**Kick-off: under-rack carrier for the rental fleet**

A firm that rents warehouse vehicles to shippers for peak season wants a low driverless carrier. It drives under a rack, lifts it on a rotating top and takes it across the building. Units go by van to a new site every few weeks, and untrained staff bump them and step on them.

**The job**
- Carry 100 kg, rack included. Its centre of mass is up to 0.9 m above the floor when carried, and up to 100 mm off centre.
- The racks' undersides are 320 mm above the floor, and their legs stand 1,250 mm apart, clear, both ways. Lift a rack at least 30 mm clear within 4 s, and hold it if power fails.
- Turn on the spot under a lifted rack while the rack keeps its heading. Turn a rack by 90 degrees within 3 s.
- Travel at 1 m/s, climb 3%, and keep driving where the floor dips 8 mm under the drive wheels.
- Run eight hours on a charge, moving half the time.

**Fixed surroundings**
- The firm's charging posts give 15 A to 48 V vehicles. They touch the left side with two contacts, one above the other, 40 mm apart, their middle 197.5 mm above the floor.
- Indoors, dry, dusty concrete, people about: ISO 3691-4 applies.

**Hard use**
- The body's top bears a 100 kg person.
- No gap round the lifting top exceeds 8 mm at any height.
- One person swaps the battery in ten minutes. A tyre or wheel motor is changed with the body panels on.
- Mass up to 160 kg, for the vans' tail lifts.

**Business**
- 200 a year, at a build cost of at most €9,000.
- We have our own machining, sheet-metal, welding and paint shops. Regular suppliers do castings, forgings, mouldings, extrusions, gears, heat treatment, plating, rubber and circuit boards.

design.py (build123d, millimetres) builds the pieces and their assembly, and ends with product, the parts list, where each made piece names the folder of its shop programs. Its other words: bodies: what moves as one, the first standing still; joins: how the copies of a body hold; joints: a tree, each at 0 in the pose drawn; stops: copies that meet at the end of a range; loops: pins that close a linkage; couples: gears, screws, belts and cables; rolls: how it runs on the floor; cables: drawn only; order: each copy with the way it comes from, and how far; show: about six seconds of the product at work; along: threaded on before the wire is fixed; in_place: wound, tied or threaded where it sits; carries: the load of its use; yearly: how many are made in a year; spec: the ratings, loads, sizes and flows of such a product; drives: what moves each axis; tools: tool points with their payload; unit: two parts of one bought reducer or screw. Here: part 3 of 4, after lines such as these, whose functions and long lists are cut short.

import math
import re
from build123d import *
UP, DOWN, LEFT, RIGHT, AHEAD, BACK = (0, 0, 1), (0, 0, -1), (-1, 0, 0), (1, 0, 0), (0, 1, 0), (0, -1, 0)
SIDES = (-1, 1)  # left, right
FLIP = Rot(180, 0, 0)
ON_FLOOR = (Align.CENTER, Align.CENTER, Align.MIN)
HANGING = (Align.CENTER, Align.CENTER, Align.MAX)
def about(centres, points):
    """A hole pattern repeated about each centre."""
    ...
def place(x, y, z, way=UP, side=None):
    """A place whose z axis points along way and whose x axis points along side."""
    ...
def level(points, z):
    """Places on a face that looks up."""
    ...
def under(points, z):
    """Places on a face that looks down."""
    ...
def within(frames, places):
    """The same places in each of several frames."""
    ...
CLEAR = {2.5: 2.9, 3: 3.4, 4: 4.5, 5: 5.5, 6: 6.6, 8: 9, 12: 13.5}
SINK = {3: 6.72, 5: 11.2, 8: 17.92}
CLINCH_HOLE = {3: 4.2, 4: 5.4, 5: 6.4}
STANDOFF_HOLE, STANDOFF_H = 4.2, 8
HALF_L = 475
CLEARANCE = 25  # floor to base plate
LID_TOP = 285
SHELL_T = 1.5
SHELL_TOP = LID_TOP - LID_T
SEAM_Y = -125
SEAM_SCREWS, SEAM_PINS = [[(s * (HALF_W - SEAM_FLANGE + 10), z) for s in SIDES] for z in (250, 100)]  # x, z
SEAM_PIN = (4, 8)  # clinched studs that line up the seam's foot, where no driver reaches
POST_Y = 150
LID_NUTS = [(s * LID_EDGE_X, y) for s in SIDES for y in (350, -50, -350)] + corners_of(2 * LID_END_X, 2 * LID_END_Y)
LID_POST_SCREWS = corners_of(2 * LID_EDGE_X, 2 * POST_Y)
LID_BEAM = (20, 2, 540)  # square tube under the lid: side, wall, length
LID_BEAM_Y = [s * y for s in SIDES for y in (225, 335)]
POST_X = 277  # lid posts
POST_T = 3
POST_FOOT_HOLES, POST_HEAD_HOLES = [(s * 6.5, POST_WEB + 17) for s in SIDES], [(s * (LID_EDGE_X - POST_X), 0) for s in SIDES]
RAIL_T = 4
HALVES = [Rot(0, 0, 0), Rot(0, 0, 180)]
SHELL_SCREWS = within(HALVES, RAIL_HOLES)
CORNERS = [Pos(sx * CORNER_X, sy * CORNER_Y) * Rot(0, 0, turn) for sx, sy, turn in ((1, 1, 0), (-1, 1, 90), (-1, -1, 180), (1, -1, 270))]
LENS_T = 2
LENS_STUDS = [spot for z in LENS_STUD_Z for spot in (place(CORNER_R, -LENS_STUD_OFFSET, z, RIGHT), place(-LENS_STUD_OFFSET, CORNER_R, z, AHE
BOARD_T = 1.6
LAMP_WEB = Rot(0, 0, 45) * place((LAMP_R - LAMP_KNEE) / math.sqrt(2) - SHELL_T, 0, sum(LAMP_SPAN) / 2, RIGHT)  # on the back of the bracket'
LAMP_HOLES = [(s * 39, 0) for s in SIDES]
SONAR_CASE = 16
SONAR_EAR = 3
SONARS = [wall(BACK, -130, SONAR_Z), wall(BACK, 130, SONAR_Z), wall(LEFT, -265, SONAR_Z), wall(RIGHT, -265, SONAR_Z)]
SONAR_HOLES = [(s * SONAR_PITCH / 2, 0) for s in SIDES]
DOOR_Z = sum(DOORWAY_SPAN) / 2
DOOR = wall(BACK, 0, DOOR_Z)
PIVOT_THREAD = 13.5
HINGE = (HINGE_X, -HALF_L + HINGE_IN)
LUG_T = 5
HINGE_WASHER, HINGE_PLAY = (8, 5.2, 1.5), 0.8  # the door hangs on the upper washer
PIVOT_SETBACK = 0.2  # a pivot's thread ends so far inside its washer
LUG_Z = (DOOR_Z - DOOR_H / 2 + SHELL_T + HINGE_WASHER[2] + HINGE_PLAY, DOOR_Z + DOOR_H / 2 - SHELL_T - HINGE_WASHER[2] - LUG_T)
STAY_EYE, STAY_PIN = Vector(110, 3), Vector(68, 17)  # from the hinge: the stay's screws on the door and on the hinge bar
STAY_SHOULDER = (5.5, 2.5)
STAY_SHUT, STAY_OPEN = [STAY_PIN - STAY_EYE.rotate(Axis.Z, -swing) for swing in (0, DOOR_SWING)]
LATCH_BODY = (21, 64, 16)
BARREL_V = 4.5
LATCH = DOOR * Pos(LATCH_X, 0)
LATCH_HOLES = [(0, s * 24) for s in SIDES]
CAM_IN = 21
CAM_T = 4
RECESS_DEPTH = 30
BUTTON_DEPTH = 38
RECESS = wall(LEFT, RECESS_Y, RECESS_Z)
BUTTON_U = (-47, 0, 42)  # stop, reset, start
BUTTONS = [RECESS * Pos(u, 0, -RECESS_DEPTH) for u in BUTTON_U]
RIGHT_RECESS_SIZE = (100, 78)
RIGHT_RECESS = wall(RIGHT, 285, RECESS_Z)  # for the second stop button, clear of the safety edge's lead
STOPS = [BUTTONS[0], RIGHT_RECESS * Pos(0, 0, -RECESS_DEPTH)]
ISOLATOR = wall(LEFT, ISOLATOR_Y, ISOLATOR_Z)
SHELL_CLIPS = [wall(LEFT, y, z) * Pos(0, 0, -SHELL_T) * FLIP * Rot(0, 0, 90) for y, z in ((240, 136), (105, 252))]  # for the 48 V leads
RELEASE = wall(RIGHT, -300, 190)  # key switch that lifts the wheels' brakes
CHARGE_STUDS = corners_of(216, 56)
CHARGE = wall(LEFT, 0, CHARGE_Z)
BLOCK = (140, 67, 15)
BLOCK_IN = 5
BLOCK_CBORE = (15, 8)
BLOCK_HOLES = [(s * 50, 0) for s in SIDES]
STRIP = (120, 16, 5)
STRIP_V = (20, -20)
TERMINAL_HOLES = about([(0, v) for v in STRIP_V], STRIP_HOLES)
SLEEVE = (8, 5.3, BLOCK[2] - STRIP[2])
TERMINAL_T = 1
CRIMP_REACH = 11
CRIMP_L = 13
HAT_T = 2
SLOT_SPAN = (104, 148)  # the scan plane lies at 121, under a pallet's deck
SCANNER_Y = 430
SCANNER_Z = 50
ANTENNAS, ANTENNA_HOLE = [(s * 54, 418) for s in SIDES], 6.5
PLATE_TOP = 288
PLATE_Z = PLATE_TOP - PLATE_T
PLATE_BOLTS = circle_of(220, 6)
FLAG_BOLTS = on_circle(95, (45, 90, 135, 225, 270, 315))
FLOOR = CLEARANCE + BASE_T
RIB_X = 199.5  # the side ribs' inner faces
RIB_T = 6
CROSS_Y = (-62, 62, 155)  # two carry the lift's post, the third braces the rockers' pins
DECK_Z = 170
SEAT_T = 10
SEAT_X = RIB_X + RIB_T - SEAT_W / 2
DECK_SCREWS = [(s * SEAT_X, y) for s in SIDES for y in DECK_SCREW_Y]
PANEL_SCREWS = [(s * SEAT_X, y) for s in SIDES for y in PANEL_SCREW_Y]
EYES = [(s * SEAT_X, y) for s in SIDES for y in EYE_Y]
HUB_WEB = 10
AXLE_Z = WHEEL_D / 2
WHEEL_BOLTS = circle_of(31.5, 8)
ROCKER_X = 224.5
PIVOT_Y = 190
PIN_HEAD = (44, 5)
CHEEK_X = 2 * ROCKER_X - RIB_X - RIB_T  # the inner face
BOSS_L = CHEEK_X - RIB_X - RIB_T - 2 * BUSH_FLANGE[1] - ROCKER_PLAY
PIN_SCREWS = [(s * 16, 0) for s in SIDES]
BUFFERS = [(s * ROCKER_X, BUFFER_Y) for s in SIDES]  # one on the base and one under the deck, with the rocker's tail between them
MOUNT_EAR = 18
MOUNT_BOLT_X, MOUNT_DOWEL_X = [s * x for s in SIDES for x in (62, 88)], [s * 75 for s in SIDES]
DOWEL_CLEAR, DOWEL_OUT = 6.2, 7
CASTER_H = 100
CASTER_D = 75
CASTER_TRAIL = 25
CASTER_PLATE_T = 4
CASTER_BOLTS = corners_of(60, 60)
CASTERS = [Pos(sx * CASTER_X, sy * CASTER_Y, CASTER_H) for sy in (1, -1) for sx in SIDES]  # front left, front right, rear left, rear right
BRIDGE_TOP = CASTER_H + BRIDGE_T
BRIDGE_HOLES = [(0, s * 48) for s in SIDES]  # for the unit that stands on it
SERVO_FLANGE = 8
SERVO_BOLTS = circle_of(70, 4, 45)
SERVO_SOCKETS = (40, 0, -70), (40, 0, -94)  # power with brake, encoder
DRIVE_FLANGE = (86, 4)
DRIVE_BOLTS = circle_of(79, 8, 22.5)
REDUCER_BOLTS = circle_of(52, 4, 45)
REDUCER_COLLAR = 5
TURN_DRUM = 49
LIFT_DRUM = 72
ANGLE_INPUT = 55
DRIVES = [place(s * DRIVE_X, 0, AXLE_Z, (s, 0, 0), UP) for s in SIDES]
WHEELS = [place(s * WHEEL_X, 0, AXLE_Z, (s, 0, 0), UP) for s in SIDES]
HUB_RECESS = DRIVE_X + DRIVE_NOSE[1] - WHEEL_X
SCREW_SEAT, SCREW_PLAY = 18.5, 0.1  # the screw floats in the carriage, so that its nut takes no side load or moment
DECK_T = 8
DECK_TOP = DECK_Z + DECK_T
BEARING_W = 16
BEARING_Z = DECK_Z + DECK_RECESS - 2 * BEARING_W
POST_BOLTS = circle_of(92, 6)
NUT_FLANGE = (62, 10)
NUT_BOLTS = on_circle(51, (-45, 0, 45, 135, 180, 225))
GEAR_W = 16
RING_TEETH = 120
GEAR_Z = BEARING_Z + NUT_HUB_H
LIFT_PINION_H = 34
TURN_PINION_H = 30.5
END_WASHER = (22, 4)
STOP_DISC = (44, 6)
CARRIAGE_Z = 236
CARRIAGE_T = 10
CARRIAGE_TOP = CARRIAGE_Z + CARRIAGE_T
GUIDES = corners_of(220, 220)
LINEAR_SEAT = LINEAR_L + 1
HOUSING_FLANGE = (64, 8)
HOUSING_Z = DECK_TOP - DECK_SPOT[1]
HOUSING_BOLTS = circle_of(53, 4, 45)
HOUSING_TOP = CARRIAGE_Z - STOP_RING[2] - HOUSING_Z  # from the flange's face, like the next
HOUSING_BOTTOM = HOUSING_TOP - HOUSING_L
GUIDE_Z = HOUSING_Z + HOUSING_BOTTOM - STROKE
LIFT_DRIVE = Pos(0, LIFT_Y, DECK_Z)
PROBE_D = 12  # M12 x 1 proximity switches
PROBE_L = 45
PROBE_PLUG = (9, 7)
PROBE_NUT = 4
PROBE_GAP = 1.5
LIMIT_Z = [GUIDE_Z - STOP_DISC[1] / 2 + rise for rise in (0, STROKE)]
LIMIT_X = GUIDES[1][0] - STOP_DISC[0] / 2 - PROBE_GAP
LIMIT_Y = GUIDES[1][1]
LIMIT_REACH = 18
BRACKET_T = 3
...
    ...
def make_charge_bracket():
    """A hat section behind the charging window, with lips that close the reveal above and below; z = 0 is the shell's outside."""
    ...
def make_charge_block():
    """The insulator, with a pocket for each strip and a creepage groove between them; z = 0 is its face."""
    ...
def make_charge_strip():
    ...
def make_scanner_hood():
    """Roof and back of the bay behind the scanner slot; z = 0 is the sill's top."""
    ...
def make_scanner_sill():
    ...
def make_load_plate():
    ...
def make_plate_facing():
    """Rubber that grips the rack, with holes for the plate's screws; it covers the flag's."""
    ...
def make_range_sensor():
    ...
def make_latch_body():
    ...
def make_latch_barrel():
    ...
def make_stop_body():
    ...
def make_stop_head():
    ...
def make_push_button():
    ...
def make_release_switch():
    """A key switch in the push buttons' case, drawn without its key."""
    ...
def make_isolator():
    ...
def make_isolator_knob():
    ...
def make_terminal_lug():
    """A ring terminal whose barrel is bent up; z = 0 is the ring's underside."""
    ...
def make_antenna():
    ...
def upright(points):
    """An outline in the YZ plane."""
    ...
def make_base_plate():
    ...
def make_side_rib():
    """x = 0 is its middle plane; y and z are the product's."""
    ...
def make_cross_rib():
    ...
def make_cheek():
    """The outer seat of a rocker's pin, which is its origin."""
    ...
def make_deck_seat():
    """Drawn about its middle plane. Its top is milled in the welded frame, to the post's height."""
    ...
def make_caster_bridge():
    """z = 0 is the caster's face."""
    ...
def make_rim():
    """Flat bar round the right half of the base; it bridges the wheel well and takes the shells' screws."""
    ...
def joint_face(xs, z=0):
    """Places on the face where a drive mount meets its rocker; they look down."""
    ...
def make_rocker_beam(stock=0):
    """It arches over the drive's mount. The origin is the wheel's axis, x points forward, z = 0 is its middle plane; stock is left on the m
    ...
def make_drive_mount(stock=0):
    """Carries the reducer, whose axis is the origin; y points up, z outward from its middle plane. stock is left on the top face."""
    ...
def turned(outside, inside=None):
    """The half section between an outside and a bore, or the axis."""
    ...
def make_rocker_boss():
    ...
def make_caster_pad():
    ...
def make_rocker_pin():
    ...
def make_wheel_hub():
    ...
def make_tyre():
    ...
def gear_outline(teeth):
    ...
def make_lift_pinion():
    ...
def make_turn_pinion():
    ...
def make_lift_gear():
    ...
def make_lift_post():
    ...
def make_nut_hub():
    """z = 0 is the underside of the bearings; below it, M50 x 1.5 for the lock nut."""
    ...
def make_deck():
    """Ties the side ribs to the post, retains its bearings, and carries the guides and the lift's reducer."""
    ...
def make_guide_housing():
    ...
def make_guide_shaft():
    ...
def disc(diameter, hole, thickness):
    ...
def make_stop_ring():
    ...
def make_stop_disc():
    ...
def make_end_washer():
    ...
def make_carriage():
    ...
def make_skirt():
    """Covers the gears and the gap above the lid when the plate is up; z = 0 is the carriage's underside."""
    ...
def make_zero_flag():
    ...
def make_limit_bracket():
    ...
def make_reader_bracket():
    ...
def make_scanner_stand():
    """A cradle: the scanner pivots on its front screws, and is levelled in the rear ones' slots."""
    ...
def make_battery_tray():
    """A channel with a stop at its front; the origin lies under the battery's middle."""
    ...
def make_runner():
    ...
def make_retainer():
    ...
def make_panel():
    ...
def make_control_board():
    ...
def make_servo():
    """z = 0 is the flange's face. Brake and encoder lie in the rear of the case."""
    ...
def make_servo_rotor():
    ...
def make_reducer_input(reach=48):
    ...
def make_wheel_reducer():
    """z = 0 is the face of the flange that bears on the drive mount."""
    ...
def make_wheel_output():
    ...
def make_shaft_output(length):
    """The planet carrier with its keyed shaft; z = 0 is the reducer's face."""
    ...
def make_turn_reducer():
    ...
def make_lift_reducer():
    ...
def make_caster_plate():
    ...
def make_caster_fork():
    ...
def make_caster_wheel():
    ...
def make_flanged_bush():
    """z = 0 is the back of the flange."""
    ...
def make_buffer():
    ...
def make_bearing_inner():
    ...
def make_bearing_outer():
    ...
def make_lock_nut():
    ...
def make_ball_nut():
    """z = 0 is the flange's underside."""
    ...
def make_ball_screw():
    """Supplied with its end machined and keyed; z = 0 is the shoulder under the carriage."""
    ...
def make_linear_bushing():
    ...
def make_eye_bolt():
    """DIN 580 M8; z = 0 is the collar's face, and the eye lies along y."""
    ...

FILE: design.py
def raceway(play):
    r, middle = RING_RACE / 2 + play, RING_H / 2
    return [(r, middle - 3 - play), (r + 2.5, middle - 0.5 - play), (r + 2.5, middle + 0.5 + play), (r, middle + 3 + play)]


def make_slewing_inner():
    with BuildPart() as ring:
        revolve(turned([(RING_RACE / 2, 0), *raceway(0), (RING_RACE / 2, RING_H - RING_STEP)], plain_bore(RING_BORE, 0, RING_H - RING_STEP)), Axis.Z)
        holes(level(RING_BOLTS, RING_H - RING_STEP), 14, RING_CBORE)
        holes(level(RING_BOLTS, RING_H), CLEAR[8], RING_H)
        depth = DOWEL_L - CARRIAGE_T + 4
        holes(under(RING_DOWELS[:1], 0), DOWEL_D + 0.02, depth)  # one dowel locates the ring, the other clocks it in a slot
        slots([place(*RING_DOWELS[1], 0, DOWN, AHEAD) * Pos(-1, 0)], 2, DOWEL_D + 0.02, depth)
    return ring.part


def make_slewing_outer():
    with BuildPart() as ring:
        extrude(Pos(0, 0, RING_STEP) * Rot(0, 0, 180 / RING_TEETH) * gear_outline(RING_TEETH), 20)
        with Locations((0, 0, RING_STEP)):
            Cylinder(tip_radius(RING_TEETH) - 5, RING_H - RING_STEP, align=ON_FLOOR)
        revolve(turned([(RING_RACE / 2 + 0.03, 0), *raceway(0.03), (RING_RACE / 2 + 0.03, RING_H)]), Axis.Z, mode=Mode.SUBTRACT)
        holes(level(PLATE_BOLTS, RING_H), 8, 16)
    return ring.part


# ======== Bought electrics
def sockets(points, z, diameter=9):
    with Locations(*level(points, z)):
        Cylinder(diameter / 2, SOCKET_H, align=ON_FLOOR)


def ears(points):
    """A foot that reaches the screws at these points."""
    with Locations(*points):
        Cylinder(6, EAR_T, align=ON_FLOOR)
    Box(*[max(2 * max(p[k] for p in points), 12) for k in (0, 1)], EAR_T, align=ON_FLOOR)
    holes(level(points, EAR_T), CLEAR[4], EAR_T)


def make_unit(size, ear_points, socket_points, fins=0):
    """A cased unit that stands on z = 0, with its sockets on top."""
    with BuildPart() as unit:
        with BuildSketch():
            RectangleRounded(*size[:2], 3)
        extrude(amount=size[2])
        if fins:
            with Locations((0, size[1] / 8, size[2])):
                with GridLocations(size[0] / (fins + 1), 0, fins, 1):
                    Box(4, 0.75 * size[1], 8, align=HANGING, mode=Mode.SUBTRACT)
        ears(ear_points)
        if socket_points:
            sockets(socket_points, size[2])
    return unit.part


def make_can(diameter, height, ear_points, socket_points):
    with BuildPart() as can:
        Cylinder(diameter / 2, height, align=ON_FLOOR)
        fillet(can.edges().sort_by(Axis.Z)[-1], 3)
        ears(ear_points)
        sockets(socket_points, height)
    return can.part


def make_module(size, socket_points):
    """A unit that clips over the rail, whose top is z = 0."""
    with BuildPart() as module:
        Box(*size, align=ON_FLOOR)
        for s in SIDES:
            extrude(upright([(s * y, z) for y, z in ((17.5, 0), (17.5, -1), (16.9, -1), (17.5, -3), (19, -3), (19, 0))]), size[0] / 2, both=True)
        sockets(socket_points, size[2])
    return module.part


def make_din_rail():
    with BuildPart() as rail:
        extrude(Plane.YZ * folded([(-17.5, DIN_H - 1), (-13.5, DIN_H - 1), (-13.5, 0), (13.5, 0), (13.5, DIN_H - 1), (17.5, DIN_H - 1)], 1, 0.8), DIN_L / 2,
            both=True)
        holes(level(DIN_HOLES, 1), CLEAR[4], 1)
    return rail.part


def make_duct(size, screw_holes):
    width, length, height = size
    with BuildPart() as duct:
        Box(*size, align=ON_FLOOR)
        extrude(Plane.XZ * outline([(s * x, z) for s in SIDES
            for x, z in ((width / 2 - 1.5, 1.5), (width / 2 - 1.5, height - 1.5), (width / 2 - 4, height - 1.5), (width / 2 - 4, height))[::s]]),
            length, both=True, mode=Mode.SUBTRACT)
        with Locations((0, 0, 8)):
            with GridLocations(0, 20, 1, length // 20 - 1):
                Box(width, 8, height, align=ON_FLOOR, mode=Mode.SUBTRACT)
        holes(level(screw_holes, 1.5), CLEAR[4], 1.5)
    return duct.part


def make_grommet(hole, sheet):
    """z = 0 is the sheet's top."""
    r = hole / 2
    with BuildPart() as grommet:
        revolve(turned([(r, -sheet - 2), (r + 0.8, -sheet), (r, -sheet), (r, 0), (r + 3, 0), (r + 2, 2)], plain_bore(hole - 4, -sheet - 2, 2)), Axis.Z)
    return grommet.part


def pole_pins(poles, frame=Pos(), mode=Mode.ADD):
    """A connector's poles, each with the bead that its plug latches behind; the signal contacts are left out."""
    for x, diameter in poles:
        r, bead, spot = diameter / 2, POLE_L - 3, frame * Pos(x, 0)
        revolve(spot * turned([(r, 0), (r, bead), (r + POLE_BARB, bead + POLE_BARB), (r - 1, POLE_L)]), Axis(spot.position, Plane(spot).z_dir), mode=mode)


def make_battery():
    with BuildPart() as battery:
        with BuildSketch():
            RectangleRounded(*BATTERY[:2], 5)
        extrude(amount=BATTERY[2])
        with Locations(PACK_SOCKET):
            Box(PLUG[0] + 4, PLUG[1] + 4, POLE_COLLAR, align=ON_FLOOR)
        pole_pins(POLES, PACK_SOCKET * Pos(0, 0, POLE_COLLAR))
        with Locations(HAND_SOCKET):
            Cylinder(12, 4, align=ON_FLOOR)
        holes([HAND_SOCKET * Pos(0, 0, 4)], 16, 14)
        with Locations(place(0, -BATTERY[1] / 2, BATTERY[2] / 2, BACK)):  # recessed handle
            Box(90, 30, 20, align=HANGING, mode=Mode.SUBTRACT)
            Box(90, 10, 4, align=(Align.CENTER, Align.MIN, Align.MAX))
        holes(BATTERY_TAPS, 6, 12)
    return battery.part


def make_battery_plug():
    """An angled plug whose leads leave along y; z = 0 is the face of the battery's socket."""
    with BuildPart() as plug:
        with BuildSketch():
            SlotOverall(*PLUG[:2])
            Rectangle(PLUG[0] - 10, PLUG_REACH, align=(Align.CENTER, Align.MIN))
        extrude(amount=PLUG[2])
        pole_pins(POLES, mode=Mode.SUBTRACT)
    return plug.part


def make_shell_socket():
    with BuildPart() as socket:
        add(make_unit(COUPLER, COUPLER_EARS, []))
        pole_pins(COUPLER_POLES, Pos(0, 0, COUPLER[2]))
    return socket.part


def make_shell_plug():
    with BuildPart() as plug:
        with BuildSketch():
            RectangleRounded(*SHELL_PLUG[:2], 3)
        extrude(amount=SHELL_PLUG[2])
        pole_pins(COUPLER_POLES, mode=Mode.SUBTRACT)
    return plug.part


def make_cable_clip(*cable_ds, screwed=True):
    """A clip round one or two cables that run along y; z = 0 is the face that it is screwed or stuck to."""
    with BuildPart() as clip:
        with BuildSketch(Plane.XZ):
            with Locations((-2 * CLIP_R * (len(cable_ds) - 1) - CLIP_R, 0)):
                Rectangle(2 * CLIP_R * len(cable_ds), CLIP_R, align=Align.MIN)
            Rectangle(CLIP_SCREW.position.X + CLIP_W / 2, CLIP_FOOT, align=Align.MIN)
            for k, cable_d in enumerate(cable_ds):
                with Locations((-2 * CLIP_R * k, CLIP_R)):
                    RectangleRounded(2 * CLIP_R + 0.4, 2 * CLIP_R, CLIP_R - 0.5)
                    Circle(cable_d / 2 + 0.2, mode=Mode.SUBTRACT)
        extrude(amount=CLIP_W / 2 if screwed else CLIP_W, both=True)
        if screwed:
            holes([CLIP_SCREW * Pos(0, 0, CLIP_FOOT)], CLEAR[4], CLIP_FOOT)
    return clip.part


def make_scanner():
    with BuildPart() as scanner:
        with BuildSketch():
            RectangleRounded(*SCANNER[:2], 8)
        extrude(amount=SCANNER[2])
        revolve(turned([(31, SCANNER[2]), (31, SCANNER[2] + 6), (36, SCANNER[2] + 36), (36, SCANNER[2] + 43), (34, SCANNER[2] + 45)]), Axis.Z)
        with Locations(*[place(x, -SCANNER[1] / 2, z, BACK) for x, z in SCANNER_SOCKETS]):
            Cylinder(6, SOCKET_H, align=ON_FLOOR)
        holes(SCANNER_TAPS, 4, 9)
    return scanner.part


def make_reader():
    """A camera with its ring light, looking down."""
    with BuildPart() as reader:
        Box(*READER)
        with Locations((0, 0, -READER[2] / 2)):
            Cylinder(17, 12, align=HANGING)
        sockets([(0, 0)], READER[2] / 2)
        holes(READER_TAPS, 4, 8)
    return reader.part


def make_probe():
    """z = 0 is the sensing face; its lead leaves the plug sideways."""
    with BuildPart() as probe:
        revolve(turned([(PROBE_PLUG[0] / 2, -PROBE_L - PROBE_PLUG[1]), (PROBE_PLUG[0] / 2, -PROBE_L), (PROBE_D / 2, 1 - PROBE_L), (PROBE_D / 2, -0.5),
            (PROBE_D / 2 - 0.5, 0)]), Axis.Z)
    return probe.part


# ======== Fasteners: z = 0 is the face that bears on the work, the shank points to -z
def screw(thread, length, head, key, key_depth):
    with BuildPart() as part:
        revolve(turned([(0.39 * thread, -length), (thread / 2, 0.11 * thread - length), *head]), Axis.Z)
        with BuildSketch(Plane.XY.offset(head[-1][1])):
            RegularPolygon(key / 2, 6, major_radius=False)
        extrude(amount=-key_depth, mode=Mode.SUBTRACT)
    return part.part


def make_cap_screw(thread, length):
    d, key = {3: (5.5, 2.5), 4: (7, 3), 5: (8.5, 4), 6: (10, 5), 8: (13, 6), 12: (18, 10)}[thread]
    return screw(thread, length, [(thread / 2, 0), (d / 2, 0), (d / 2, 0.9 * thread), (d / 2 - 0.1 * thread, thread)], key, 0.55 * thread)


def make_button_screw(thread, length):
    d, key = {3: (5.7, 2), 4: (7.6, 2.5), 5: (9.5, 3), 6: (10.5, 4)}[thread]
    high = 0.55 * thread
    return screw(thread, length, [(thread / 2, 0), (d / 2, 0), (d / 2, 0.15 * high), (0.455 * d, 0.4 * high), (0.62 * key, high)], key, 0.6 * high)


def make_sunk_screw(thread, length):
    return screw(thread, length, [(thread / 2, (thread - SINK[thread]) / 2), (SINK[thread] / 2, 0)], {3: 2, 5: 3, 8: 5}[thread], 0.44 * thread)


def make_pivot_screw():
    """ISO 4028 set screw whose dog point is the door's pivot; z = 0 is where the point starts."""
    with BuildPart() as part:
        revolve(turned([(1.75, -2.5), (1.75, 0), (2.5, 0), (2.5, PIVOT_THREAD)]), Axis.Z)
        with BuildSketch(Plane.XY.offset(PIVOT_THREAD)):
            RegularPolygon(1.25, 6, major_radius=False)
        extrude(amount=-2.5, mode=Mode.SUBTRACT)
    return part.part


def make_nut(thread, flats, height):
    with BuildPart() as nut:
        with BuildSketch():
            RegularPolygon(flats / 2, 6, major_radius=False)
            Circle(thread / 2, mode=Mode.SUBTRACT)
        extrude(amount=height)
    return nut.part


def make_nyloc(thread):
    flats, hexagon, height = {2.5: (5, 2, 2.75), 3: (5.5, 2.4, 4), 4: (7, 3.2, 5), 5: (8, 4.7, 6.2)}[thread]
    with BuildPart() as nut:
        add(make_nut(thread, flats, hexagon))
        revolve(turned([(0.47 * flats, hexagon), (0.4 * flats, height)], [(thread / 2, hexagon), (thread / 2, height)]), Axis.Z)
    return nut.part


def make_stud(thread, length):
    """A self-clinching stud; z = 0 is its flush head."""
    with BuildPart() as stud:
        revolve(turned([(thread / 2, 0), (thread / 2, length - 0.12 * thread), (0.38 * thread, length)]), Axis.Z)
    return stud.part


def make_shoulder_screw():
    """DIN 923 M4; z = 0 is the shoulder's face."""
    r, head = STAY_SHOULDER[0] / 2, STAY_SHOULDER[1]
    with BuildPart() as part:
        revolve(turned([(1.6, -6), (2, -5.6), (2, 0), (r, 0), (r, head), (4.25, head), (4.25, head + 2.4)]), Axis.Z)
        with Locations((0, 0, head + 2.4)):
            Box(10, 1.2, 1.2, align=HANGING, mode=Mode.SUBTRACT)
    return part.part


def make_clinch_nut(thread):
    d, high = {3: (6.3, 1.5), 4: (7.9, 2), 5: (8.7, 2)}[thread]
    with BuildPart() as nut:
        revolve(turned([(CLINCH_HOLE[thread] / 2, -0.9), (CLINCH_HOLE[thread] / 2, 0), (d / 2, 0), (d / 2, high)],
            [(thread / 2, -0.9), (thread / 2, high)]), Axis.Z)
    return nut.part


def make_standoff():
    return disc(STANDOFF_HOLE, 3, STANDOFF_H)


def make_dowel():
    with BuildPart() as dowel:
        Cylinder(DOWEL_D / 2, DOWEL_L, align=ON_FLOOR)
        chamfer(dowel.edges().filter_by(GeomType.CIRCLE), 0.6)
    return dowel.part


# ======== Where the pieces stand
ROCKERS = [place(s * ROCKER_X, 0, AXLE_Z, RIGHT, AHEAD) for s in SIDES]
MOUNTS = [place(s * ROCKER_X, 0, AXLE_Z, (s, 0, 0), (0, s, 0)) for s in SIDES]
CHEEKS = [place(s * CHEEK_X, PIVOT_Y, AXLE_Z, (s, 0, 0), (0, s, 0)) for s in SIDES]
LID_POSTS = [Pos(sx * POST_X, sy * POST_Y, FLOOR) * Rot(0, 0, 90 - 90 * sy) for sx in SIDES for sy in SIDES]
CASTER_AXLE = place(0, -CASTER_TRAIL, CASTER_D / 2 - CASTER_H, RIGHT)
HOUSINGS = level(GUIDES, HOUSING_Z)
SCREW_TOP = CARRIAGE_TOP + SCREW_PLAY
PINION_TOPS = [LIFT_DRIVE * Pos(0, 0, REDUCER_COLLAR + LIFT_PINION_H), TURN_DRIVE * Pos(0, 0, REDUCER_COLLAR + TURN_PINION_H)]
LIMITS = [place(LIMIT_X, LIMIT_Y, z, RIGHT) for z in LIMIT_Z]
ZERO = Pos(ZERO_X, 0, PLATE_Z - FLAG_T - PROBE_GAP)
LAMPS = within(CORNERS, [LAMP_WEB])
BAY = Pos(0, 0, SLOT_SPAN[0])

PACK = Pos(0, BATTERY_Y, BATTERY_Z)
PACK_PLUG = PACK * PACK_SOCKET * Pos(0, 0, POLE_COLLAR)
SHELL_SOCKET = Pos(*COUPLER_AT, PANEL_TOP)
DIN_TOP = PANEL_TOP + DIN_H
PIVOTS = [Pos(*HINGE, LUG_Z[0]), Pos(*HINGE, LUG_Z[1] + LUG_T) * FLIP]
STAY_SCREWS = [Pos(*HINGE, LUG_Z[1]) * Pos(at) for at in (STAY_EYE, STAY_PIN)]
BARREL = LATCH * Pos(0, BARREL_V)
CAM_WASHER = (9, 4.3, 0.8)
TERMINALS_BACK = within([CHARGE], under(TERMINAL_HOLES, -BLOCK_IN - BLOCK[2]))
LUGS = [TERMINALS_BACK[1] * Rot(0, 0, 180), TERMINALS_BACK[2]]  # plus, minus

STUDS = {  # flush-head studs in the shells: thread, length, what the nut clamps, places
    "Lens": (3, 10, LENS_T + SHELL_T, within(CORNERS, LENS_STUDS)),
    "Sensor": (2.5, 8, SONAR_EAR, within(SONARS, level(SONAR_HOLES, 0))),
    "Bracket": (4, 10, HAT_T, within([CHARGE], level(CHARGE_STUDS, 0))),
}

# Screws in tapped holes are bought with a thread-locking patch (DIN 267-28), which their names below don't say
CAP, BUTTON, SUNK = "ISO4762", "ISO7380", "ISO10642"
SCREWS = {  # standard, thread, length, places
    "Caster screw": (CAP, 6, 10, within(CASTERS, under(CASTER_BOLTS, -CASTER_PLATE_T))),
    "Pin screw": (CAP, 5, 10, within(CHEEKS, level(PIN_SCREWS, RIB_T + PIN_HEAD[1]))),
    "Servo screw": (CAP, 5, 16, within(SERVOS, under(SERVO_BOLTS, -SERVO_FLANGE))),
    "Drive screw": (CAP, 4, 12, within(DRIVES, under(DRIVE_BOLTS, -DRIVE_FLANGE[1]))),
    "Mount screw": (CAP, 8, 30, within(MOUNTS, inward(joint_face(MOUNT_BOLT_X), -MOUNT_EAR))),
    "Wheel screw": (CAP, 5, 16, within(WHEELS, level(WHEEL_BOLTS, HUB_RECESS + HUB_WEB))),
    "Post foot screw": (BUTTON, 6, 16, under(POST_BOLTS, CLEARANCE)),
    "Post screw": (CAP, 6, 16, level(POST_BOLTS, DECK_TOP)),
    "Deck screw": (CAP, 8, 16, level(DECK_SCREWS, DECK_TOP)),
    "Housing screw": (CAP, 5, 16, within(HOUSINGS, level(HOUSING_BOLTS, HOUSING_FLANGE[1]))),
    "Reducer screw": (BUTTON, 5, 16, within([LIFT_DRIVE], level(REDUCER_BOLTS, DECK_T)) + within([TURN_DRIVE], level(REDUCER_BOLTS, CARRIAGE_T))),
    "Pinion screw": (BUTTON, 5, 14, inward(PINION_TOPS, -END_WASHER[1])),
    "Ball nut screw": (CAP, 6, 35, level(NUT_BOLTS, GEAR_Z + GEAR_W + NUT_FLANGE[1])),
    "Disc screw": (CAP, 8, 20, under(GUIDES, GUIDE_Z - STOP_DISC[1]) + [Pos(0, 0, SCREW_TOP + STOP_DISC[1])]),
    "Guide screw": (CAP, 12, 25, level(GUIDES, CARRIAGE_TOP)),
    "Skirt screw": (BUTTON, 4, 8, within([Pos(0, 0, CARRIAGE_Z)], inward(SKIRT_SCREWS, -SHELL_T - SKIRT_PLAY))),
    "Ring screw": (CAP, 8, 25, level(RING_BOLTS, PLATE_Z - RING_STEP - RING_CBORE)),
    "Plate screw": (SUNK, 8, 20, level(PLATE_BOLTS, PLATE_TOP)),
    "Flag screw": (SUNK, 5, 14, level(FLAG_BOLTS, PLATE_TOP)),
    "Unit screw": (CAP, 4, 8, level(ON_BASE, FLOOR + EAR_T) + level(about([PRECHARGE_AT, BUS_AT], BRIDGE_HOLES), BRIDGE_TOP + EAR_T)),
    "Bracket screw": (CAP, 4, 8, level(about([LIMIT_BRACKET], LIMIT_FOOT_HOLES) + about([READER_BRACKET], READER_FOOT_HOLES)
        + about([(0, SCANNER_Y)], STAND_HOLES), FLOOR + BRACKET_T)),
    "Reader screw": (CAP, 4, 8, within([Pos(0, READER_Y, READER_Z)], inward(READER_TAPS, -BRACKET_T))),
    "Scanner screw": (CAP, 4, 10, within([Pos(0, SCANNER_Y, SCANNER_Z)], inward(SCANNER_TAPS, -STAND_PLAY - BRACKET_T))),
    "Runner screw": (CAP, 5, 12, level(about([(0, BATTERY_Y)], TRAY_HOLES), BATTERY_Z - RUNNER_CBORE[1])),
    "Retainer screw": (CAP, 5, 8, level(about([(0, BATTERY_REAR)], RETAINER_FOOT_HOLES), FLOOR + BRACKET_T)),
    "Battery screw": (BUTTON, 6, 10, within([PACK], inward(BATTERY_TAPS, -BRACKET_T))),
    "Panel screw": (CAP, 5, 10, level(PANEL_SCREWS, PANEL_TOP)),
    "Panel unit screw": (CAP, 4, 8, level(PANEL_NUTS[:-2], PANEL_TOP + EAR_T)),
    "Rail screw": (BUTTON, 4, 6, level(PANEL_NUTS[-2:], PANEL_TOP + 1)),
    "Duct screw": (BUTTON, 4, 8, level(DUCT_SCREWS, DECK_TOP + 1.5)),
    "Cross duct screw": (BUTTON, 4, 6, level(CROSS_DUCT_SCREWS, FLOOR + 1.5)),
    "Clip screw": (BUTTON, 4, 8, inward(CLIP_SCREWS, -CLIP_FOOT)),
    "Control board screw": (BUTTON, 3, 6, level(about([BOARD_AT], BOARD_HOLES), BOARD_Z + BOARD_T)),
    "Lid post screw": (CAP, 5, 8, within(LID_POSTS, level(POST_FOOT_HOLES, POST_T))),
    "Lamp board screw": (BUTTON, 3, 6, within(LAMPS, level(LAMP_HOLES, STANDOFF_H + BOARD_T))),
    "Charge block screw": (CAP, 5, 12, within([CHARGE], level(BLOCK_HOLES, -BLOCK_IN - BLOCK_CBORE[1]))),
    "Terminal screw": (SUNK, 5, 25, within([CHARGE], level(TERMINAL_HOLES, -BLOCK_IN))),
    "Latch screw": (BUTTON, 3, 6, within([LATCH], under(LATCH_HOLES, -LATCH_BODY[2] - SHELL_T))),
    "Cam screw": (BUTTON, 4, 8, within([BARREL], under([(0, 0)], -CAM_IN - CAM_T - CAM_WASHER[2]))),
    "Seam screw": (CAP, 4, 8, [place(x, SEAM_Y + SHELL_T, z, AHEAD) for x, z in SEAM_SCREWS]),
    "Shell screw": (SUNK, 3, 10, inward(SHELL_SCREWS, -RAIL_T)),
    "Lid screw": (SUNK, 3, 8, level(LID_NUTS + LID_POST_SCREWS, LID_TOP)),
}
LID_NUT_PLACES = at_end(under(LID_NUTS, SHELL_TOP - SHELL_T), 1) + at_end(under(LID_NUTS, SHELL_TOP - SHELL_T), -1)


def each(places, piece):
    return [spot * piece for spot in places]


def screws(name):
    standard, thread, length, places = SCREWS[name]
    return each(places, {CAP: make_cap_screw, BUTTON: make_button_screw, SUNK: make_sunk_screw}[standard](thread, length))


def studs(name):
    thread, length, _, places = STUDS[name]
    return each(within(places, [FLIP]), make_stud(thread, length))


def stud_nuts(name):
    thread, _, clamped, places = STUDS[name]
    return each(within(places, under([(0, 0)], -SHELL_T - clamped)), make_nyloc(thread))


if __name__ == "__main__":
    assembly = Compound(children=[
        Pos(0, 0, CLEARANCE) * make_base_plate(),  # Base plate-1
        *each([Pos(s * (RIB_X + RIB_T / 2), 0) for s in SIDES], make_side_rib()),  # Side rib
        *each([Pos(0, y, FLOOR) for y in CROSS_Y], make_cross_rib()),  # Cross rib
        *each(CHEEKS, make_cheek()),  # Cheek
        *each([Pos(s * SEAT_X, 0, DECK_Z - SEAT_T / 2) for s in SIDES], make_deck_seat()),  # Deck seat
        *each(level(EYES, DECK_Z), make_eye_bolt()),  # Eye bolt
        *each(CASTERS[2:], make_caster_bridge()),  # Caster bridge
        *each(HALVES, make_rim()),  # Rim
        *each(level(BUFFERS, FLOOR) + under(BUFFERS, DECK_Z), make_buffer()),  # Buffer
        *each(ROCKERS, make_rocker_beam()),  # Rocker beam
        *each(within(ROCKERS, [Pos(PIVOT_Y, 0, -BOSS_L / 2)]), make_rocker_boss()),  # Rocker boss
        *each(CASTERS[:2], make_caster_pad()),  # Caster pad
        *each(MOUNTS, make_drive_mount()),  # Drive mount
        *each(within(MOUNTS, inward(joint_face(MOUNT_DOWEL_X), DOWEL_OUT)), make_dowel()),  # Mount dowel
        *each(within(ROCKERS, under([(PIVOT_Y, 0)], -BOSS_L / 2) + level([(PIVOT_Y, 0)], BOSS_L / 2)), make_flanged_bush()),  # Rocker bush
        *each(inward(CHEEKS, -RIB_T), make_rocker_pin()),  # Rocker pin
        *each(CASTERS, make_caster_plate()),  # Caster plate
        *each(CASTERS, make_caster_fork()),  # Caster fork
        *each(within(CASTERS, [CASTER_AXLE]), make_caster_wheel()),  # Caster wheel
        *each(SERVOS, make_servo()),  # Servo motor
        *each(SERVOS, make_servo_rotor()),  # Servo rotor
        *each(DRIVES, make_wheel_reducer()),  # Wheel reducer
        *each(SERVOS[:2], make_reducer_input()),  # Wheel reducer input
        *each(DRIVES, make_wheel_output()),  # Wheel reducer output
        *each(WHEELS, make_wheel_hub()),  # Wheel hub
        *each(WHEELS, make_tyre()),  # Tyre
        Pos(0, 0, FLOOR) * make_lift_post(),  # Lift post-1
        *each([Pos(0, 0, BEARING_Z + k * BEARING_W) for k in (0, 1)], make_bearing_outer()),  # Bearing outer ring
        *each([Pos(0, 0, BEARING_Z + k * BEARING_W) for k in (0, 1)], make_bearing_inner()),  # Bearing inner ring
        Pos(0, 0, BEARING_Z) * make_nut_hub(),  # Nut hub-1
        Pos(0, 0, BEARING_Z) * make_lock_nut(),  # Lock nut-1
        Pos(0, 0, DECK_Z) * make_deck(),  # Deck-1
        *each(MOTOR_CLIPS, make_cable_clip(6, 4.5)),  # Motor cable clip
        ZERO_CLIP * make_cable_clip(3),  # Sensor cable clip-1
        Pos(0, 0, GEAR_Z) * make_lift_gear(),  # Lift gear-1
        Pos(0, 0, GEAR_Z + GEAR_W) * make_ball_nut(),  # Ball nut-1
        Pos(0, 0, CARRIAGE_Z) * make_ball_screw(),  # Ball screw-1
        LIFT_DRIVE * make_lift_reducer(),  # Lift reducer-1
        SERVOS[2] * make_reducer_input(ANGLE_INPUT),  # Lift reducer input-1
        LIFT_DRIVE * make_shaft_output(LIFT_DRUM),  # Lift reducer output-1
        LIFT_DRIVE * Pos(0, 0, REDUCER_COLLAR) * make_lift_pinion(),  # Lift pinion-1
        *each(PINION_TOPS, make_end_washer()),  # End washer
        *each(HOUSINGS, make_guide_housing()),  # Guide housing
        *each(within(HOUSINGS, [Pos(0, 0, HOUSING_BOTTOM + LINEAR_SEAT) * FLIP, Pos(0, 0, HOUSING_TOP - LINEAR_SEAT)]), make_linear_bushing()),  # Linear bushing
        *each(inward(HOUSINGS, -HOUSING_TOP), make_stop_ring()),  # Stop ring
        *each(level(GUIDES, GUIDE_Z), make_guide_shaft()),  # Guide shaft
        *each(under(GUIDES, GUIDE_Z) + [Pos(0, 0, SCREW_TOP)], make_stop_disc()),  # Stop disc
        Pos(*LIMIT_BRACKET, FLOOR) * make_limit_bracket(),  # Limit bracket-1
        *each(LIMITS + [ZERO], make_probe()),  # Proximity switch
        *each(within(LIMITS, level([(0, 0)], -LIMIT_REACH) + under([(0, 0)], -LIMIT_REACH - BRACKET_T)) + level([(ZERO_X, 0)], CARRIAGE_TOP) + under([(ZERO_X, 0)], CARRIAGE_Z), make_nut(PROBE_D, 17, PROBE_NUT)),  # Switch nut
        Pos(0, 0, CARRIAGE_Z) * make_carriage(),  # Carriage-1
        Pos(0, 0, CARRIAGE_Z) * make_skirt(),  # Skirt-1
        TURN_DRIVE * make_turn_reducer(),  # Turn reducer-1
        SERVOS[3] * make_reducer_input(),  # Turn reducer input-1
        TURN_DRIVE * make_shaft_output(TURN_DRUM),  # Turn reducer output-1
        TURN_DRIVE * Pos(0, 0, REDUCER_COLLAR) * make_turn_pinion(),  # Turn pinion-1
        *each(level(RING_DOWELS, CARRIAGE_Z + 2), make_dowel()),  # Dowel
        Pos(0, 0, CARRIAGE_TOP) * make_slewing_inner(),  # Slewing inner ring-1
        Pos(0, 0, CARRIAGE_TOP) * make_slewing_outer(),  # Slewing outer ring-1
        Pos(0, 0, PLATE_Z - FLAG_T) * make_zero_flag(),  # Zero flag-1
        Pos(0, 0, PLATE_Z) * make_load_plate(),  # Load plate-1
        Pos(0, 0, PLATE_TOP) * make_plate_facing(),  # Plate facing-1
        Pos(0, BATTERY_Y, FLOOR) * make_battery_tray(),  # Battery tray-1
        *each([Pos(s * RUNNER_X, BATTERY_Y, FLOOR + TRAY_T) for s in SIDES], make_runner()),  # Runner
        PACK * make_battery(),  # Battery-1
        PACK_PLUG * make_battery_plug(),  # Battery plug-1
        Pos(0, BATTERY_REAR, FLOOR) * make_retainer(),  # Retainer-1
        *each(level(DRIVERS, FLOOR), make_unit(DRIVER, DRIVER_EARS, DRIVER_SOCKETS.values())),  # Servo driver
        Pos(*CHOPPER_AT, FLOOR) * make_unit(DRIVER, DRIVER_EARS, [(0, 0)]),  # Brake chopper-1
        *each(level(CONTACTORS, FLOOR), make_can(CONTACTOR_D, CONTACTOR_H, CONTACTOR_EARS, CONTACTOR_STUDS.values())),  # Contactor
        Pos(*PRECHARGE_AT, BRIDGE_TOP) * make_unit(PRECHARGE, BRIDGE_HOLES, PRECHARGE_STUDS),  # Precharge unit-1
        Pos(*DIODE_AT, FLOOR) * make_unit(DIODE, DIODE_EARS, DIODE_STUDS),  # Wake diode-1
        CROSS_DUCT_AT * make_duct(CROSS_DUCT, CROSS_DUCT_HOLES),  # Cross duct-1
        Pos(*FUSE_AT, FLOOR) * make_unit(FUSE, FUSE_EARS, FUSE_STUDS),  # Main fuse-1
        Pos(*BUS_AT, BRIDGE_TOP) * make_unit(BUS, BRIDGE_HOLES, BUS_STUDS),  # Bus block-1
        Pos(*HUB_BOX_AT, FLOOR) * make_unit(HUB_BOX, HUB_BOX_EARS, HUB_BOX_SOCKETS),  # Sensor hub-1
        Pos(*SPEAKER_AT, FLOOR) * make_can(SPEAKER_D, SPEAKER_H, SPEAKER_EARS, [(0, 0)]),  # Speaker-1
        Pos(*READER_BRACKET, FLOOR) * make_reader_bracket(),  # Reader bracket-1
        Pos(0, READER_Y, READER_Z) * make_reader(),  # Floor reader-1
        Pos(0, SCANNER_Y, FLOOR) * make_scanner_stand(),  # Scanner stand-1
        Pos(0, SCANNER_Y, SCANNER_Z) * make_scanner(),  # Laser scanner-1
        Pos(0, 0, DECK_Z) * make_panel(),  # Panel-1
        *each(under(PANEL_NUTS, DECK_Z), make_clinch_nut(4)),  # Panel nut
        *each(level(GROMMETS, PANEL_TOP), make_grommet(GROMMET_D, PANEL_T)),  # Panel grommet
        *each([Pos(s * DUCT_X, 0, DECK_TOP) for s in SIDES], make_duct(DUCT, DUCT_HOLES)),  # Wire duct
        SHELL_SOCKET * make_shell_socket(),  # Shell socket-1
        SHELL_SOCKET * Pos(0, 0, COUPLER[2]) * make_shell_plug(),  # Shell plug-1
        Pos(*DIN_AT, PANEL_TOP) * make_din_rail(),  # DIN rail-1
        Pos(CONVERTER_X, DIN_AT[1], DIN_TOP) * make_module(CONVERTER, CONVERTER_SOCKETS),  # Converter-1
        Pos(SAFETY_X, DIN_AT[1], DIN_TOP) * make_module(SAFETY, SAFETY_SOCKETS.values()),  # Safety controller-1
        Pos(TERMINALS_X, DIN_AT[1], DIN_TOP) * make_module(TERMINALS, TERMINAL_SOCKETS),  # Terminal block-1
        Pos(*BOARD_AT, BOARD_Z) * make_control_board(),  # Control board-1
        Pos(*COMPUTER_AT, PANEL_TOP) * make_unit(COMPUTER, COMPUTER_EARS, COMPUTER_SOCKETS, fins=11),  # Computer-1
        Pos(*RADIO_AT, PANEL_TOP) * make_unit(RADIO, RADIO_EARS, RADIO_SOCKETS),  # Radio-1
        Pos(*IMU_AT, PANEL_TOP) * make_unit(IMU, IMU_EARS, [(0, 0)]),  # Inertial sensor-1
        *each(within(LAMPS, level(LAMP_HOLES, 0)) + level(about([BOARD_AT], BOARD_HOLES), DECK_Z), make_standoff()),  # Standoff
        *each(LID_POSTS, make_lid_post()),  # Lid post
        make_front_shell(),  # Front shell-1
        make_rear_shell(),  # Rear shell-1
        RECESS * Pos(0, 0, -RECESS_DEPTH) * make_recess_wall(),  # Recess wall-1
        RECESS * Pos(0, 0, -RECESS_DEPTH - SHELL_T) * make_recess_back(),  # Recess back-1
        RIGHT_RECESS * Pos(0, 0, -RECESS_DEPTH) * make_recess_wall(RIGHT_RECESS_SIZE),  # Right recess wall-1
        RIGHT_RECESS * Pos(0, 0, -RECESS_DEPTH - SHELL_T) * make_recess_back(RIGHT_RECESS_SIZE, [0]),  # Right recess back-1
        BAY * make_scanner_hood(),  # Scanner hood-1
        BAY * make_scanner_sill(),  # Scanner sill-1
        *each(level(ANTENNAS, SLOT_SPAN[0]), make_antenna()),  # Antenna
        *each(under(ANTENNAS, SLOT_SPAN[0] - SHELL_T), make_nut(6, 10, 5.2)),  # Antenna nut
        EDGE_LEAD * make_grommet(EDGE_LEAD_HOLE, SHELL_T),  # Lead grommet-1
        *each(STOPS, make_stop_body()),  # Stop button body
        *each(STOPS, make_stop_head()),  # Stop button head
        BUTTONS[1] * make_push_button(),  # Reset button-1
        BUTTONS[2] * make_push_button(),  # Start button-1
        RELEASE * make_release_switch(),  # Release switch-1
        *each(within(BUTTONS, under([(0, 0)], -SHELL_T)) + [ISOLATOR, RELEASE * Pos(0, 0, -SHELL_T) * FLIP, STOPS[1] * Pos(0, 0, -SHELL_T) * FLIP], make_nut(22, 27, 4)),  # Button nut
        *each(SHELL_CLIPS, make_cable_clip(5, 5, screwed=False)),  # Shell clip
        ISOLATOR * make_isolator(),  # Isolator-1
        ISOLATOR * make_isolator_knob(),  # Isolator knob-1
        CHARGE * make_charge_bracket(),  # Charge bracket-1
        CHARGE * Pos(0, 0, -BLOCK_IN) * make_charge_block(),  # Charge block-1
        *each([CHARGE * Pos(0, v, -BLOCK_IN - STRIP[2]) for v in STRIP_V], make_charge_strip()),  # Charge strip
        *each(inward(TERMINALS_BACK, SLEEVE[2]), disc(*SLEEVE)),  # Terminal sleeve
        *each(LUGS, make_terminal_lug()),  # Terminal lug
        *each(TERMINALS_BACK[::3], disc(10, SLEEVE[1], TERMINAL_T)),  # Terminal washer
        *each(inward(TERMINALS_BACK, -TERMINAL_T), make_nyloc(5)),  # Terminal nut
        *each(within([CHARGE], under(BLOCK_HOLES, -BLOCK_IN - BLOCK[2] - HAT_T)), make_clinch_nut(5)),  # Charge nut
        *each(CORNERS, make_lens()),  # Lens
        *each(CORNERS, make_lamp_bracket()),  # Lamp bracket
        *each(inward(LAMPS, -STANDOFF_H), make_lamp_board()),  # Lamp board
        *each(SONARS, make_range_sensor()),  # Range sensor
        *studs("Lens"),  # Lens stud
        *stud_nuts("Lens"),  # Lens nut
        *studs("Sensor"),  # Sensor stud
        *stud_nuts("Sensor"),  # Sensor nut
        *studs("Bracket"),  # Bracket stud
        *stud_nuts("Bracket"),  # Bracket nut
        Pos(*HINGE, LUG_Z[0]) * make_hinge_lug(),  # Hinge lug-1
        Pos(*HINGE, LUG_Z[1]) * make_hinge_bar(),  # Hinge bar-1
        *each(inward(PIVOTS, HINGE_WASHER[2] - PIVOT_SETBACK), make_pivot_screw()),  # Pivot screw
        *each(inward(PIVOTS, HINGE_WASHER[2]), disc(*HINGE_WASHER)),  # Hinge washer
        *each(inward(PIVOTS, -LUG_T), make_nut(5, 8, 4.7)),  # Pivot nut
        Pos(0, -HALF_L, DOOR_Z) * make_door_jamb(),  # Door jamb-1
        DOOR * make_door(),  # Door-1
        STAY_SCREWS[0] * make_stay_lug(),  # Stay lug-1
        STAY_SCREWS[0] * place(0, 0, -STAY_SHOULDER[1], UP, STAY_SHUT) * make_door_stay(),  # Door stay-1
        *each(within(STAY_SCREWS, [FLIP]), make_shoulder_screw()),  # Stay screw
        LATCH * make_latch_body(),  # Latch body-1
        BARREL * make_latch_barrel(),  # Latch barrel-1
        LATCH * make_latch_clamp(),  # Latch clamp-1
        BARREL * Pos(0, 0, -CAM_IN - CAM_T) * make_latch_cam(),  # Latch cam-1
        BARREL * Pos(0, 0, -CAM_IN - CAM_T) * FLIP * disc(*CAM_WASHER),  # Cam washer-1
        *each(LID_NUT_PLACES, make_clinch_nut(3)),  # Lid nut
        *each([place(x, SEAM_Y - SHELL_T, z, BACK) for x, z in SEAM_SCREWS], make_clinch_nut(4)),  # Seam nut
        *each([place(x, SEAM_Y + SHELL_T, z, BACK) for x, z in SEAM_PINS], make_stud(*SEAM_PIN)),  # Seam pin
        *each(HALVES, make_bumper_rail()),  # Bumper rail
        make_safety_edge(),  # Safety edge-1
        Pos(0, 0, SHELL_TOP) * make_lid(),  # Lid-1
        *each([Pos(0, y, SHELL_TOP - LID_BEAM[0] / 2) for y in LID_BEAM_Y], make_lid_beam()),  # Lid beam
        *screws("Caster screw"),  # Caster screw
        *screws("Pin screw"),  # Pin screw
        *screws("Servo screw"),  # Servo screw
        *screws("Drive screw"),  # Drive screw
        *screws("Mount screw"),  # Mount screw
        *screws("Wheel screw"),  # Wheel screw
        *screws("Post foot screw"),  # Post foot screw
        *screws("Post screw"),  # Post screw
        *screws("Deck screw"),  # Deck screw
        *screws("Housing screw"),  # Housing screw
        *screws("Reducer screw"),  # Reducer screw
        *screws("Pinion screw"),  # Pinion screw
        *screws("Ball nut screw"),  # Ball nut screw
        *screws("Disc screw"),  # Disc screw
        *screws("Guide screw"),  # Guide screw
        *screws("Skirt screw"),  # Skirt screw
        *screws("Ring screw"),  # Ring screw
        *screws("Plate screw"),  # Plate screw

        *screws("Flag screw"),  # Flag screw
        *screws("Unit screw"),  # Unit screw
        *screws("Bracket screw"),  # Bracket screw
        *screws("Reader screw"),  # Reader screw
        *screws("Scanner screw"),  # Scanner screw
        *screws("Runner screw"),  # Runner screw
        *screws("Retainer screw"),  # Retainer screw
        *screws("Battery screw"),  # Battery screw
        *screws("Panel screw"),  # Panel screw
        *screws("Panel unit screw"),  # Panel unit screw
        *screws("Rail screw"),  # Rail screw
        *screws("Duct screw"),  # Duct screw
        *screws("Cross duct screw"),  # Cross duct screw
        *screws("Clip screw"),  # Clip screw
        *screws("Control board screw"),  # Control board screw
        *screws("Lid post screw"),  # Lid post screw
        *screws("Lamp board screw"),  # Lamp board screw
        *screws("Charge block screw"),  # Charge block screw
        *screws("Terminal screw"),  # Terminal screw
        *screws("Latch screw"),  # Latch screw
        *screws("Cam screw"),  # Cam screw
        *screws("Seam screw"),  # Seam screw
        *screws("Shell screw"),  # Shell screw
        *screws("Lid screw"),  # Lid screw
    ])


# ======== Harness
# Each lead is drawn to its socket or pad; its cores and its small plug are left out
def cable(d, finish, start, moves, end, body="frame"):
    """A lead from one terminal to another. Each word of moves is a straight run and names the coordinates that it reaches; a bare
    letter stands for the far terminal's. Corners have a radius of 3.6 d. At a ~ the lead hangs in a free loop, and goes on with body."""
    corners, radius, on = [Vector(start)], 3.6 * d, "frame"
    for word in moves.split():
        reached = dict(zip("xyz", corners[-1]))
        reached.update({letter: float(number or end["xyz".index(letter)]) for letter, number in re.findall(r"([xyz])(-?[\d.]*)", word)})
        corners.append(Vector(*reached.values()))
    corners.append(Vector(end))
    ways = [(b - a).normalized() for a, b in zip(corners, corners[1:])]
    points = [(on, corners[0], ways[0])]
    for word, corner, before, after in zip(moves.split(), corners[1:], ways, ways[1:]):
        angle = math.radians(before.get_angle(after))
        if word.startswith("~"):
            on = body
        elif angle < 0.1:
            points.append((on, corner, after))
        else:
            inside, steps = (after - before * before.dot(after)).normalized(), math.ceil(angle / 0.8)
            centre = corner - before * radius * math.tan(angle / 2) + inside * radius
            for turn in (angle * k / steps for k in range(steps + 1)):
                points.append((on, centre + (before * math.sin(turn) - inside * math.cos(turn)) * radius, before * math.cos(turn) + inside * math.sin(turn)))
    points.append((body, corners[-1], ways[-1]))
    return {"d": d, "finish": finish, "through": [[name, [round(v, 3) for v in at], [round(v, 5) for v in way]] for name, at, way in points]}


def terminals(frame, points, z=0):
    return [tuple((frame * Pos(*point[:2], z + sum(point[2:]))).position) for point in points]


def tops(at, points, z):
    """The sockets on a unit whose top lies at z."""
    return terminals(Pos(*at), points, z + SOCKET_H)


def labelled(sockets_at, at, z):
    """The same, by their names."""
    return dict(zip(sockets_at, tops(at, sockets_at.values(), z)))


AT_PLUG = terminals(PACK_PLUG, [(x, PLUG_REACH) for x in (POLES[0][0], POLES[1][0], 0)], PLUG[2] / 2)  # plus, minus, BMS
AT_FUSE, AT_DIODE = tops(FUSE_AT, FUSE_STUDS, FLOOR + FUSE[2]), tops(DIODE_AT, DIODE_STUDS, FLOOR + DIODE[2])
AT_BUS, AT_PRECHARGE = tops(BUS_AT, BUS_STUDS, BRIDGE_TOP + BUS[2]), tops(PRECHARGE_AT, PRECHARGE_STUDS, BRIDGE_TOP + PRECHARGE[2])
AT_HUB = tops(HUB_BOX_AT, HUB_BOX_SOCKETS, FLOOR + HUB_BOX[2])
AT_MAIN, AT_CHARGER = [labelled(CONTACTOR_STUDS, at, FLOOR + CONTACTOR_H) for at in CONTACTORS]
AT_DRIVER = [labelled(DRIVER_SOCKETS, at, FLOOR + DRIVER[2]) for at in DRIVERS]
AT_SERVO = [terminals(servo, SERVO_SOCKETS) for servo in SERVOS]
AT_SOCKET = terminals(SHELL_SOCKET, [(x, -COUPLER[1] / 2) for x, _ in COUPLER_POLES] + [(COUPLER[0] / 2, s * 10) for s in SIDES], COUPLER[2] / 2)
AT_PIGTAIL = terminals(SHELL_SOCKET, [(x, 0) for x, _ in COUPLER_POLES], COUPLER[2] + SHELL_PLUG[2])
AT_ISOLATOR = terminals(ISOLATOR, [(s * 12, 24) for s in SIDES], -17)
AT_STRIP = [terminals(lug, [(CRIMP_REACH, 0)], CRIMP_L)[0] for lug in LUGS]
AT_BUTTON = terminals(RECESS, [(u, 0) for u in BUTTON_U], -RECESS_DEPTH - BUTTON_DEPTH)
AT_RELEASE = terminals(RELEASE, [(0, s * 4) for s in SIDES], -BUTTON_DEPTH)
AT_CONVERTER = tops((CONVERTER_X, DIN_AT[1]), CONVERTER_SOCKETS, DIN_TOP + CONVERTER[2])
AT_FEED = tops((TERMINALS_X, DIN_AT[1]), TERMINAL_SOCKETS, DIN_TOP + TERMINALS[2])
AT_SAFETY = labelled(SAFETY_SOCKETS, (SAFETY_X, DIN_AT[1]), DIN_TOP + SAFETY[2])
AT_COMPUTER, AT_RADIO = tops(COMPUTER_AT, COMPUTER_SOCKETS, PANEL_TOP + COMPUTER[2]), tops(RADIO_AT, RADIO_SOCKETS, PANEL_TOP + RADIO[2])
AT_BOARD = dict(zip(BOARD_SOCKETS, terminals(Pos(*BOARD_AT, BOARD_Z), BOARD_SOCKETS.values(), BOARD_T)))
AT_SCANNER = terminals(Pos(0, SCANNER_Y, SCANNER_Z), [(x, -SCANNER[1] / 2 - SOCKET_H, z) for x, z in SCANNER_SOCKETS])
AT_LAMP = [terminals(lamp, [LAMP_SOCKET], STANDOFF_H + BOARD_T + 2)[0] for lamp in LAMPS]
AT_SENSOR = [terminals(spot, [(0, 0)], -SHELL_T - SONAR_CASE - SOCKET_H)[0] for spot in SONARS]
AT_PROBE = [terminals(spot, [(PROBE_PLUG[0] / 2, 0)], -PROBE_L - PROBE_PLUG[1] / 2)[0] for spot in LIMITS + [ZERO * Rot(0, 0, 180)]]
AT_ANTENNA = terminals(Pos(), ANTENNAS, SLOT_SPAN[0] - 10)
PLUS, MINUS, MOTOR, ENCODER, CAN, DATA, LEAD_24V, SAFE = (f"{colour} plastic"
    for colour in ("red", "black", "orange", "green", "purple", "blue", "grey", "yellow"))

CABLES = [
    # 48 V, 6 mm2; four leads lie side by side in the left duct
    cable(5, PLUS, AT_PLUG[0], "z233 x-70y-420 x-90y-300 xy", AT_FUSE[0]),
    cable(5, MINUS, AT_PLUG[1], "z234 x70y-420 xy", AT_BUS[0]),
    cable(5, PLUS, AT_CHARGER["in"], "z185 x-170y-165 y148 xy188", AT_SOCKET[0]),
    cable(5, PLUS, AT_FUSE[1], "z185 x-164y-165 y145 xy188", AT_SOCKET[1]),
    cable(5, PLUS, AT_MAIN["in"], "z185 x-120y-189 x-158y-159 y146 xy188", AT_SOCKET[2]),
    cable(5, MINUS, AT_BUS[7], "z164 x190y-260z150 x140y-182z110 x70y-182z40 x-70 x-110y-178z120 x-152y-163z185 y145 xy190", AT_SOCKET[3]),
    cable(5, PLUS, AT_MAIN["out"], "z113 x-88y-270z97 x-88y-215z42 x-80y-190z40 x69 x145y-191z122 x185y-270z164 xy", AT_BUS[6]),
    cable(5, PLUS, AT_CHARGER["out"], "z106 x-125y-227 xy", AT_FUSE[2]),
    # on the front shell: the isolator's and the strips' leads pass clips, well above and outside rocker and wheel
    cable(5, PLUS, AT_ISOLATOR[0], "z144 x-294.5y254 y218 x-252y192z152 z239 x-200y205 xy", AT_PIGTAIL[1]),
    cable(5, PLUS, AT_ISOLATOR[1], "z136 x-294.5y256 y219 x-250y182z148 z238 x-200y195 xy", AT_PIGTAIL[2]),
    cable(5, PLUS, AT_STRIP[0], "x-240 y5z260 x-294.5y87 y122 x-245y150z245 x-189y230 xy", AT_PIGTAIL[0]),
    cable(5, MINUS, AT_STRIP[1], "x-240 y35z245 x-294.5y85z252 y118 x-245y140z244 x-170y180z252 xy", AT_PIGTAIL[3]),
    # motors with their brakes, and encoders; each that moves passes a clip, then hangs in a loop
    cable(6, MOTOR, AT_DRIVER[0]["motor"], "z95 x105y-195z86 x64y-183z47 x-60 x-119y-162z110 x-150y-118z166 y-74 ~x-120y-60z112 xyz164", AT_SERVO[0][0], "left rocker"),
    cable(4.5, ENCODER, AT_DRIVER[0]["encoder"], "z100 x111y-203z94 x65y-189z47 x-58 x-110y-167z112 x-142y-118z166 y-80 ~x-100y-60z120 xyz158", AT_SERVO[0][1], "left rocker"),
    cable(6, MOTOR, AT_DRIVER[1]["motor"], "z160 x150y-150z166 y-74 ~x120y-65z112 xyz164", AT_SERVO[1][0], "right rocker"),
    cable(4.5, ENCODER, AT_DRIVER[1]["encoder"], "z150 x142y-148z154 y-122z166 y-80 ~x100y-60z120 xyz158", AT_SERVO[1][1], "right rocker"),
    cable(6, MOTOR, AT_DRIVER[2]["motor"], "z185 x152y-202 y160 x110y177z158 x40y215 xy", AT_SERVO[2][0]),
    cable(4.5, ENCODER, AT_DRIVER[2]["encoder"], "z185 x159y-200 y172 x120y189z152 x40y240 xy", AT_SERVO[2][1]),
    cable(6, MOTOR, AT_DRIVER[3]["motor"], "z123 x180y-295 x195.5y-258z106 y-192 x162y-158 ~x118y-144z96 x60yz", AT_SERVO[3][0], "carriage"),
    cable(4.5, ENCODER, AT_DRIVER[3]["encoder"], "z114 x180y-295 x195.5y-258z98 y-198 x162y-164 ~x118y-148z80 x60yz", AT_SERVO[3][1], "carriage"),
    # servo drivers' and chopper's supply, 2 x 1.5 mm2; precharge and wake diode
    cable(5.5, LEAD_24V, AT_BUS[5], "z158 x204y-300 xy", AT_DRIVER[0]["supply"]),
    cable(5.5, LEAD_24V, AT_BUS[4], "z159 xy", AT_DRIVER[1]["supply"]),
    cable(5.5, LEAD_24V, AT_BUS[2], "z160 xy", AT_DRIVER[2]["supply"]),
    cable(5.5, LEAD_24V, AT_BUS[1], "z160 x190y-430 xy", AT_DRIVER[3]["supply"]),
    cable(5.5, LEAD_24V, AT_BUS[3], "z160 x245y-330 xy", *tops(CHOPPER_AT, [(0, 0)], FLOOR + DRIVER[2])),
    cable(3, PLUS, AT_MAIN["in tap"], "z152 xy", AT_PRECHARGE[0]),
    cable(3, PLUS, AT_MAIN["out tap"], "z152 xy", AT_PRECHARGE[1]),
    cable(3, PLUS, AT_CHARGER["in tap"], "z100 x-187y-207 xy", AT_DIODE[0]),
    cable(3, PLUS, AT_CHARGER["out tap"], "z105 x-144y-215 xy", AT_DIODE[1]),
    # converter's input, 4 mm2, and 24 V
    cable(4, PLUS, AT_SOCKET[4], "x-92 y225z258 xy", AT_CONVERTER[0]),
    cable(4, MINUS, AT_SOCKET[5], "x-96 y236z257 xy", AT_CONVERTER[1]),
    cable(4, LEAD_24V, AT_CONVERTER[2], "z258 xy", AT_FEED[6]),
    cable(4, LEAD_24V, AT_FEED[7], "z250 x-20y285z262 x50y290z250 xy", AT_COMPUTER[0]),
    cable(4, LEAD_24V, AT_FEED[4], "z238 xy", AT_BOARD["supply"]),
    cable(4, LEAD_24V, AT_FEED[1], "z258 xy", AT_SAFETY["supply"]),
    cable(4, LEAD_24V, AT_FEED[3], "z238 x-55y232 x40y228 xy", AT_RADIO[0]),
    # CAN
    cable(4, CAN, AT_COMPUTER[1], "z240 x60y330 xy", AT_BOARD["computer"]),
    cable(4, CAN, AT_BOARD["drivers"], "z205 x45y335 x45y225 x120y195 x165y168z185 y-197 xy", AT_DRIVER[0]["CAN in"]),
    cable(4, CAN, AT_DRIVER[0]["CAN out"], "z85 xy", AT_DRIVER[1]["CAN in"]),
    cable(4, CAN, AT_DRIVER[1]["CAN out"], "z84 x82y-292 xy", AT_DRIVER[2]["CAN in"]),
    cable(4, CAN, AT_DRIVER[2]["CAN out"], "z84 x82y-383 xy", AT_DRIVER[3]["CAN in"]),
    cable(4, CAN, AT_DRIVER[3]["CAN out"], "z238 x50y-442 xy", AT_PLUG[2]),
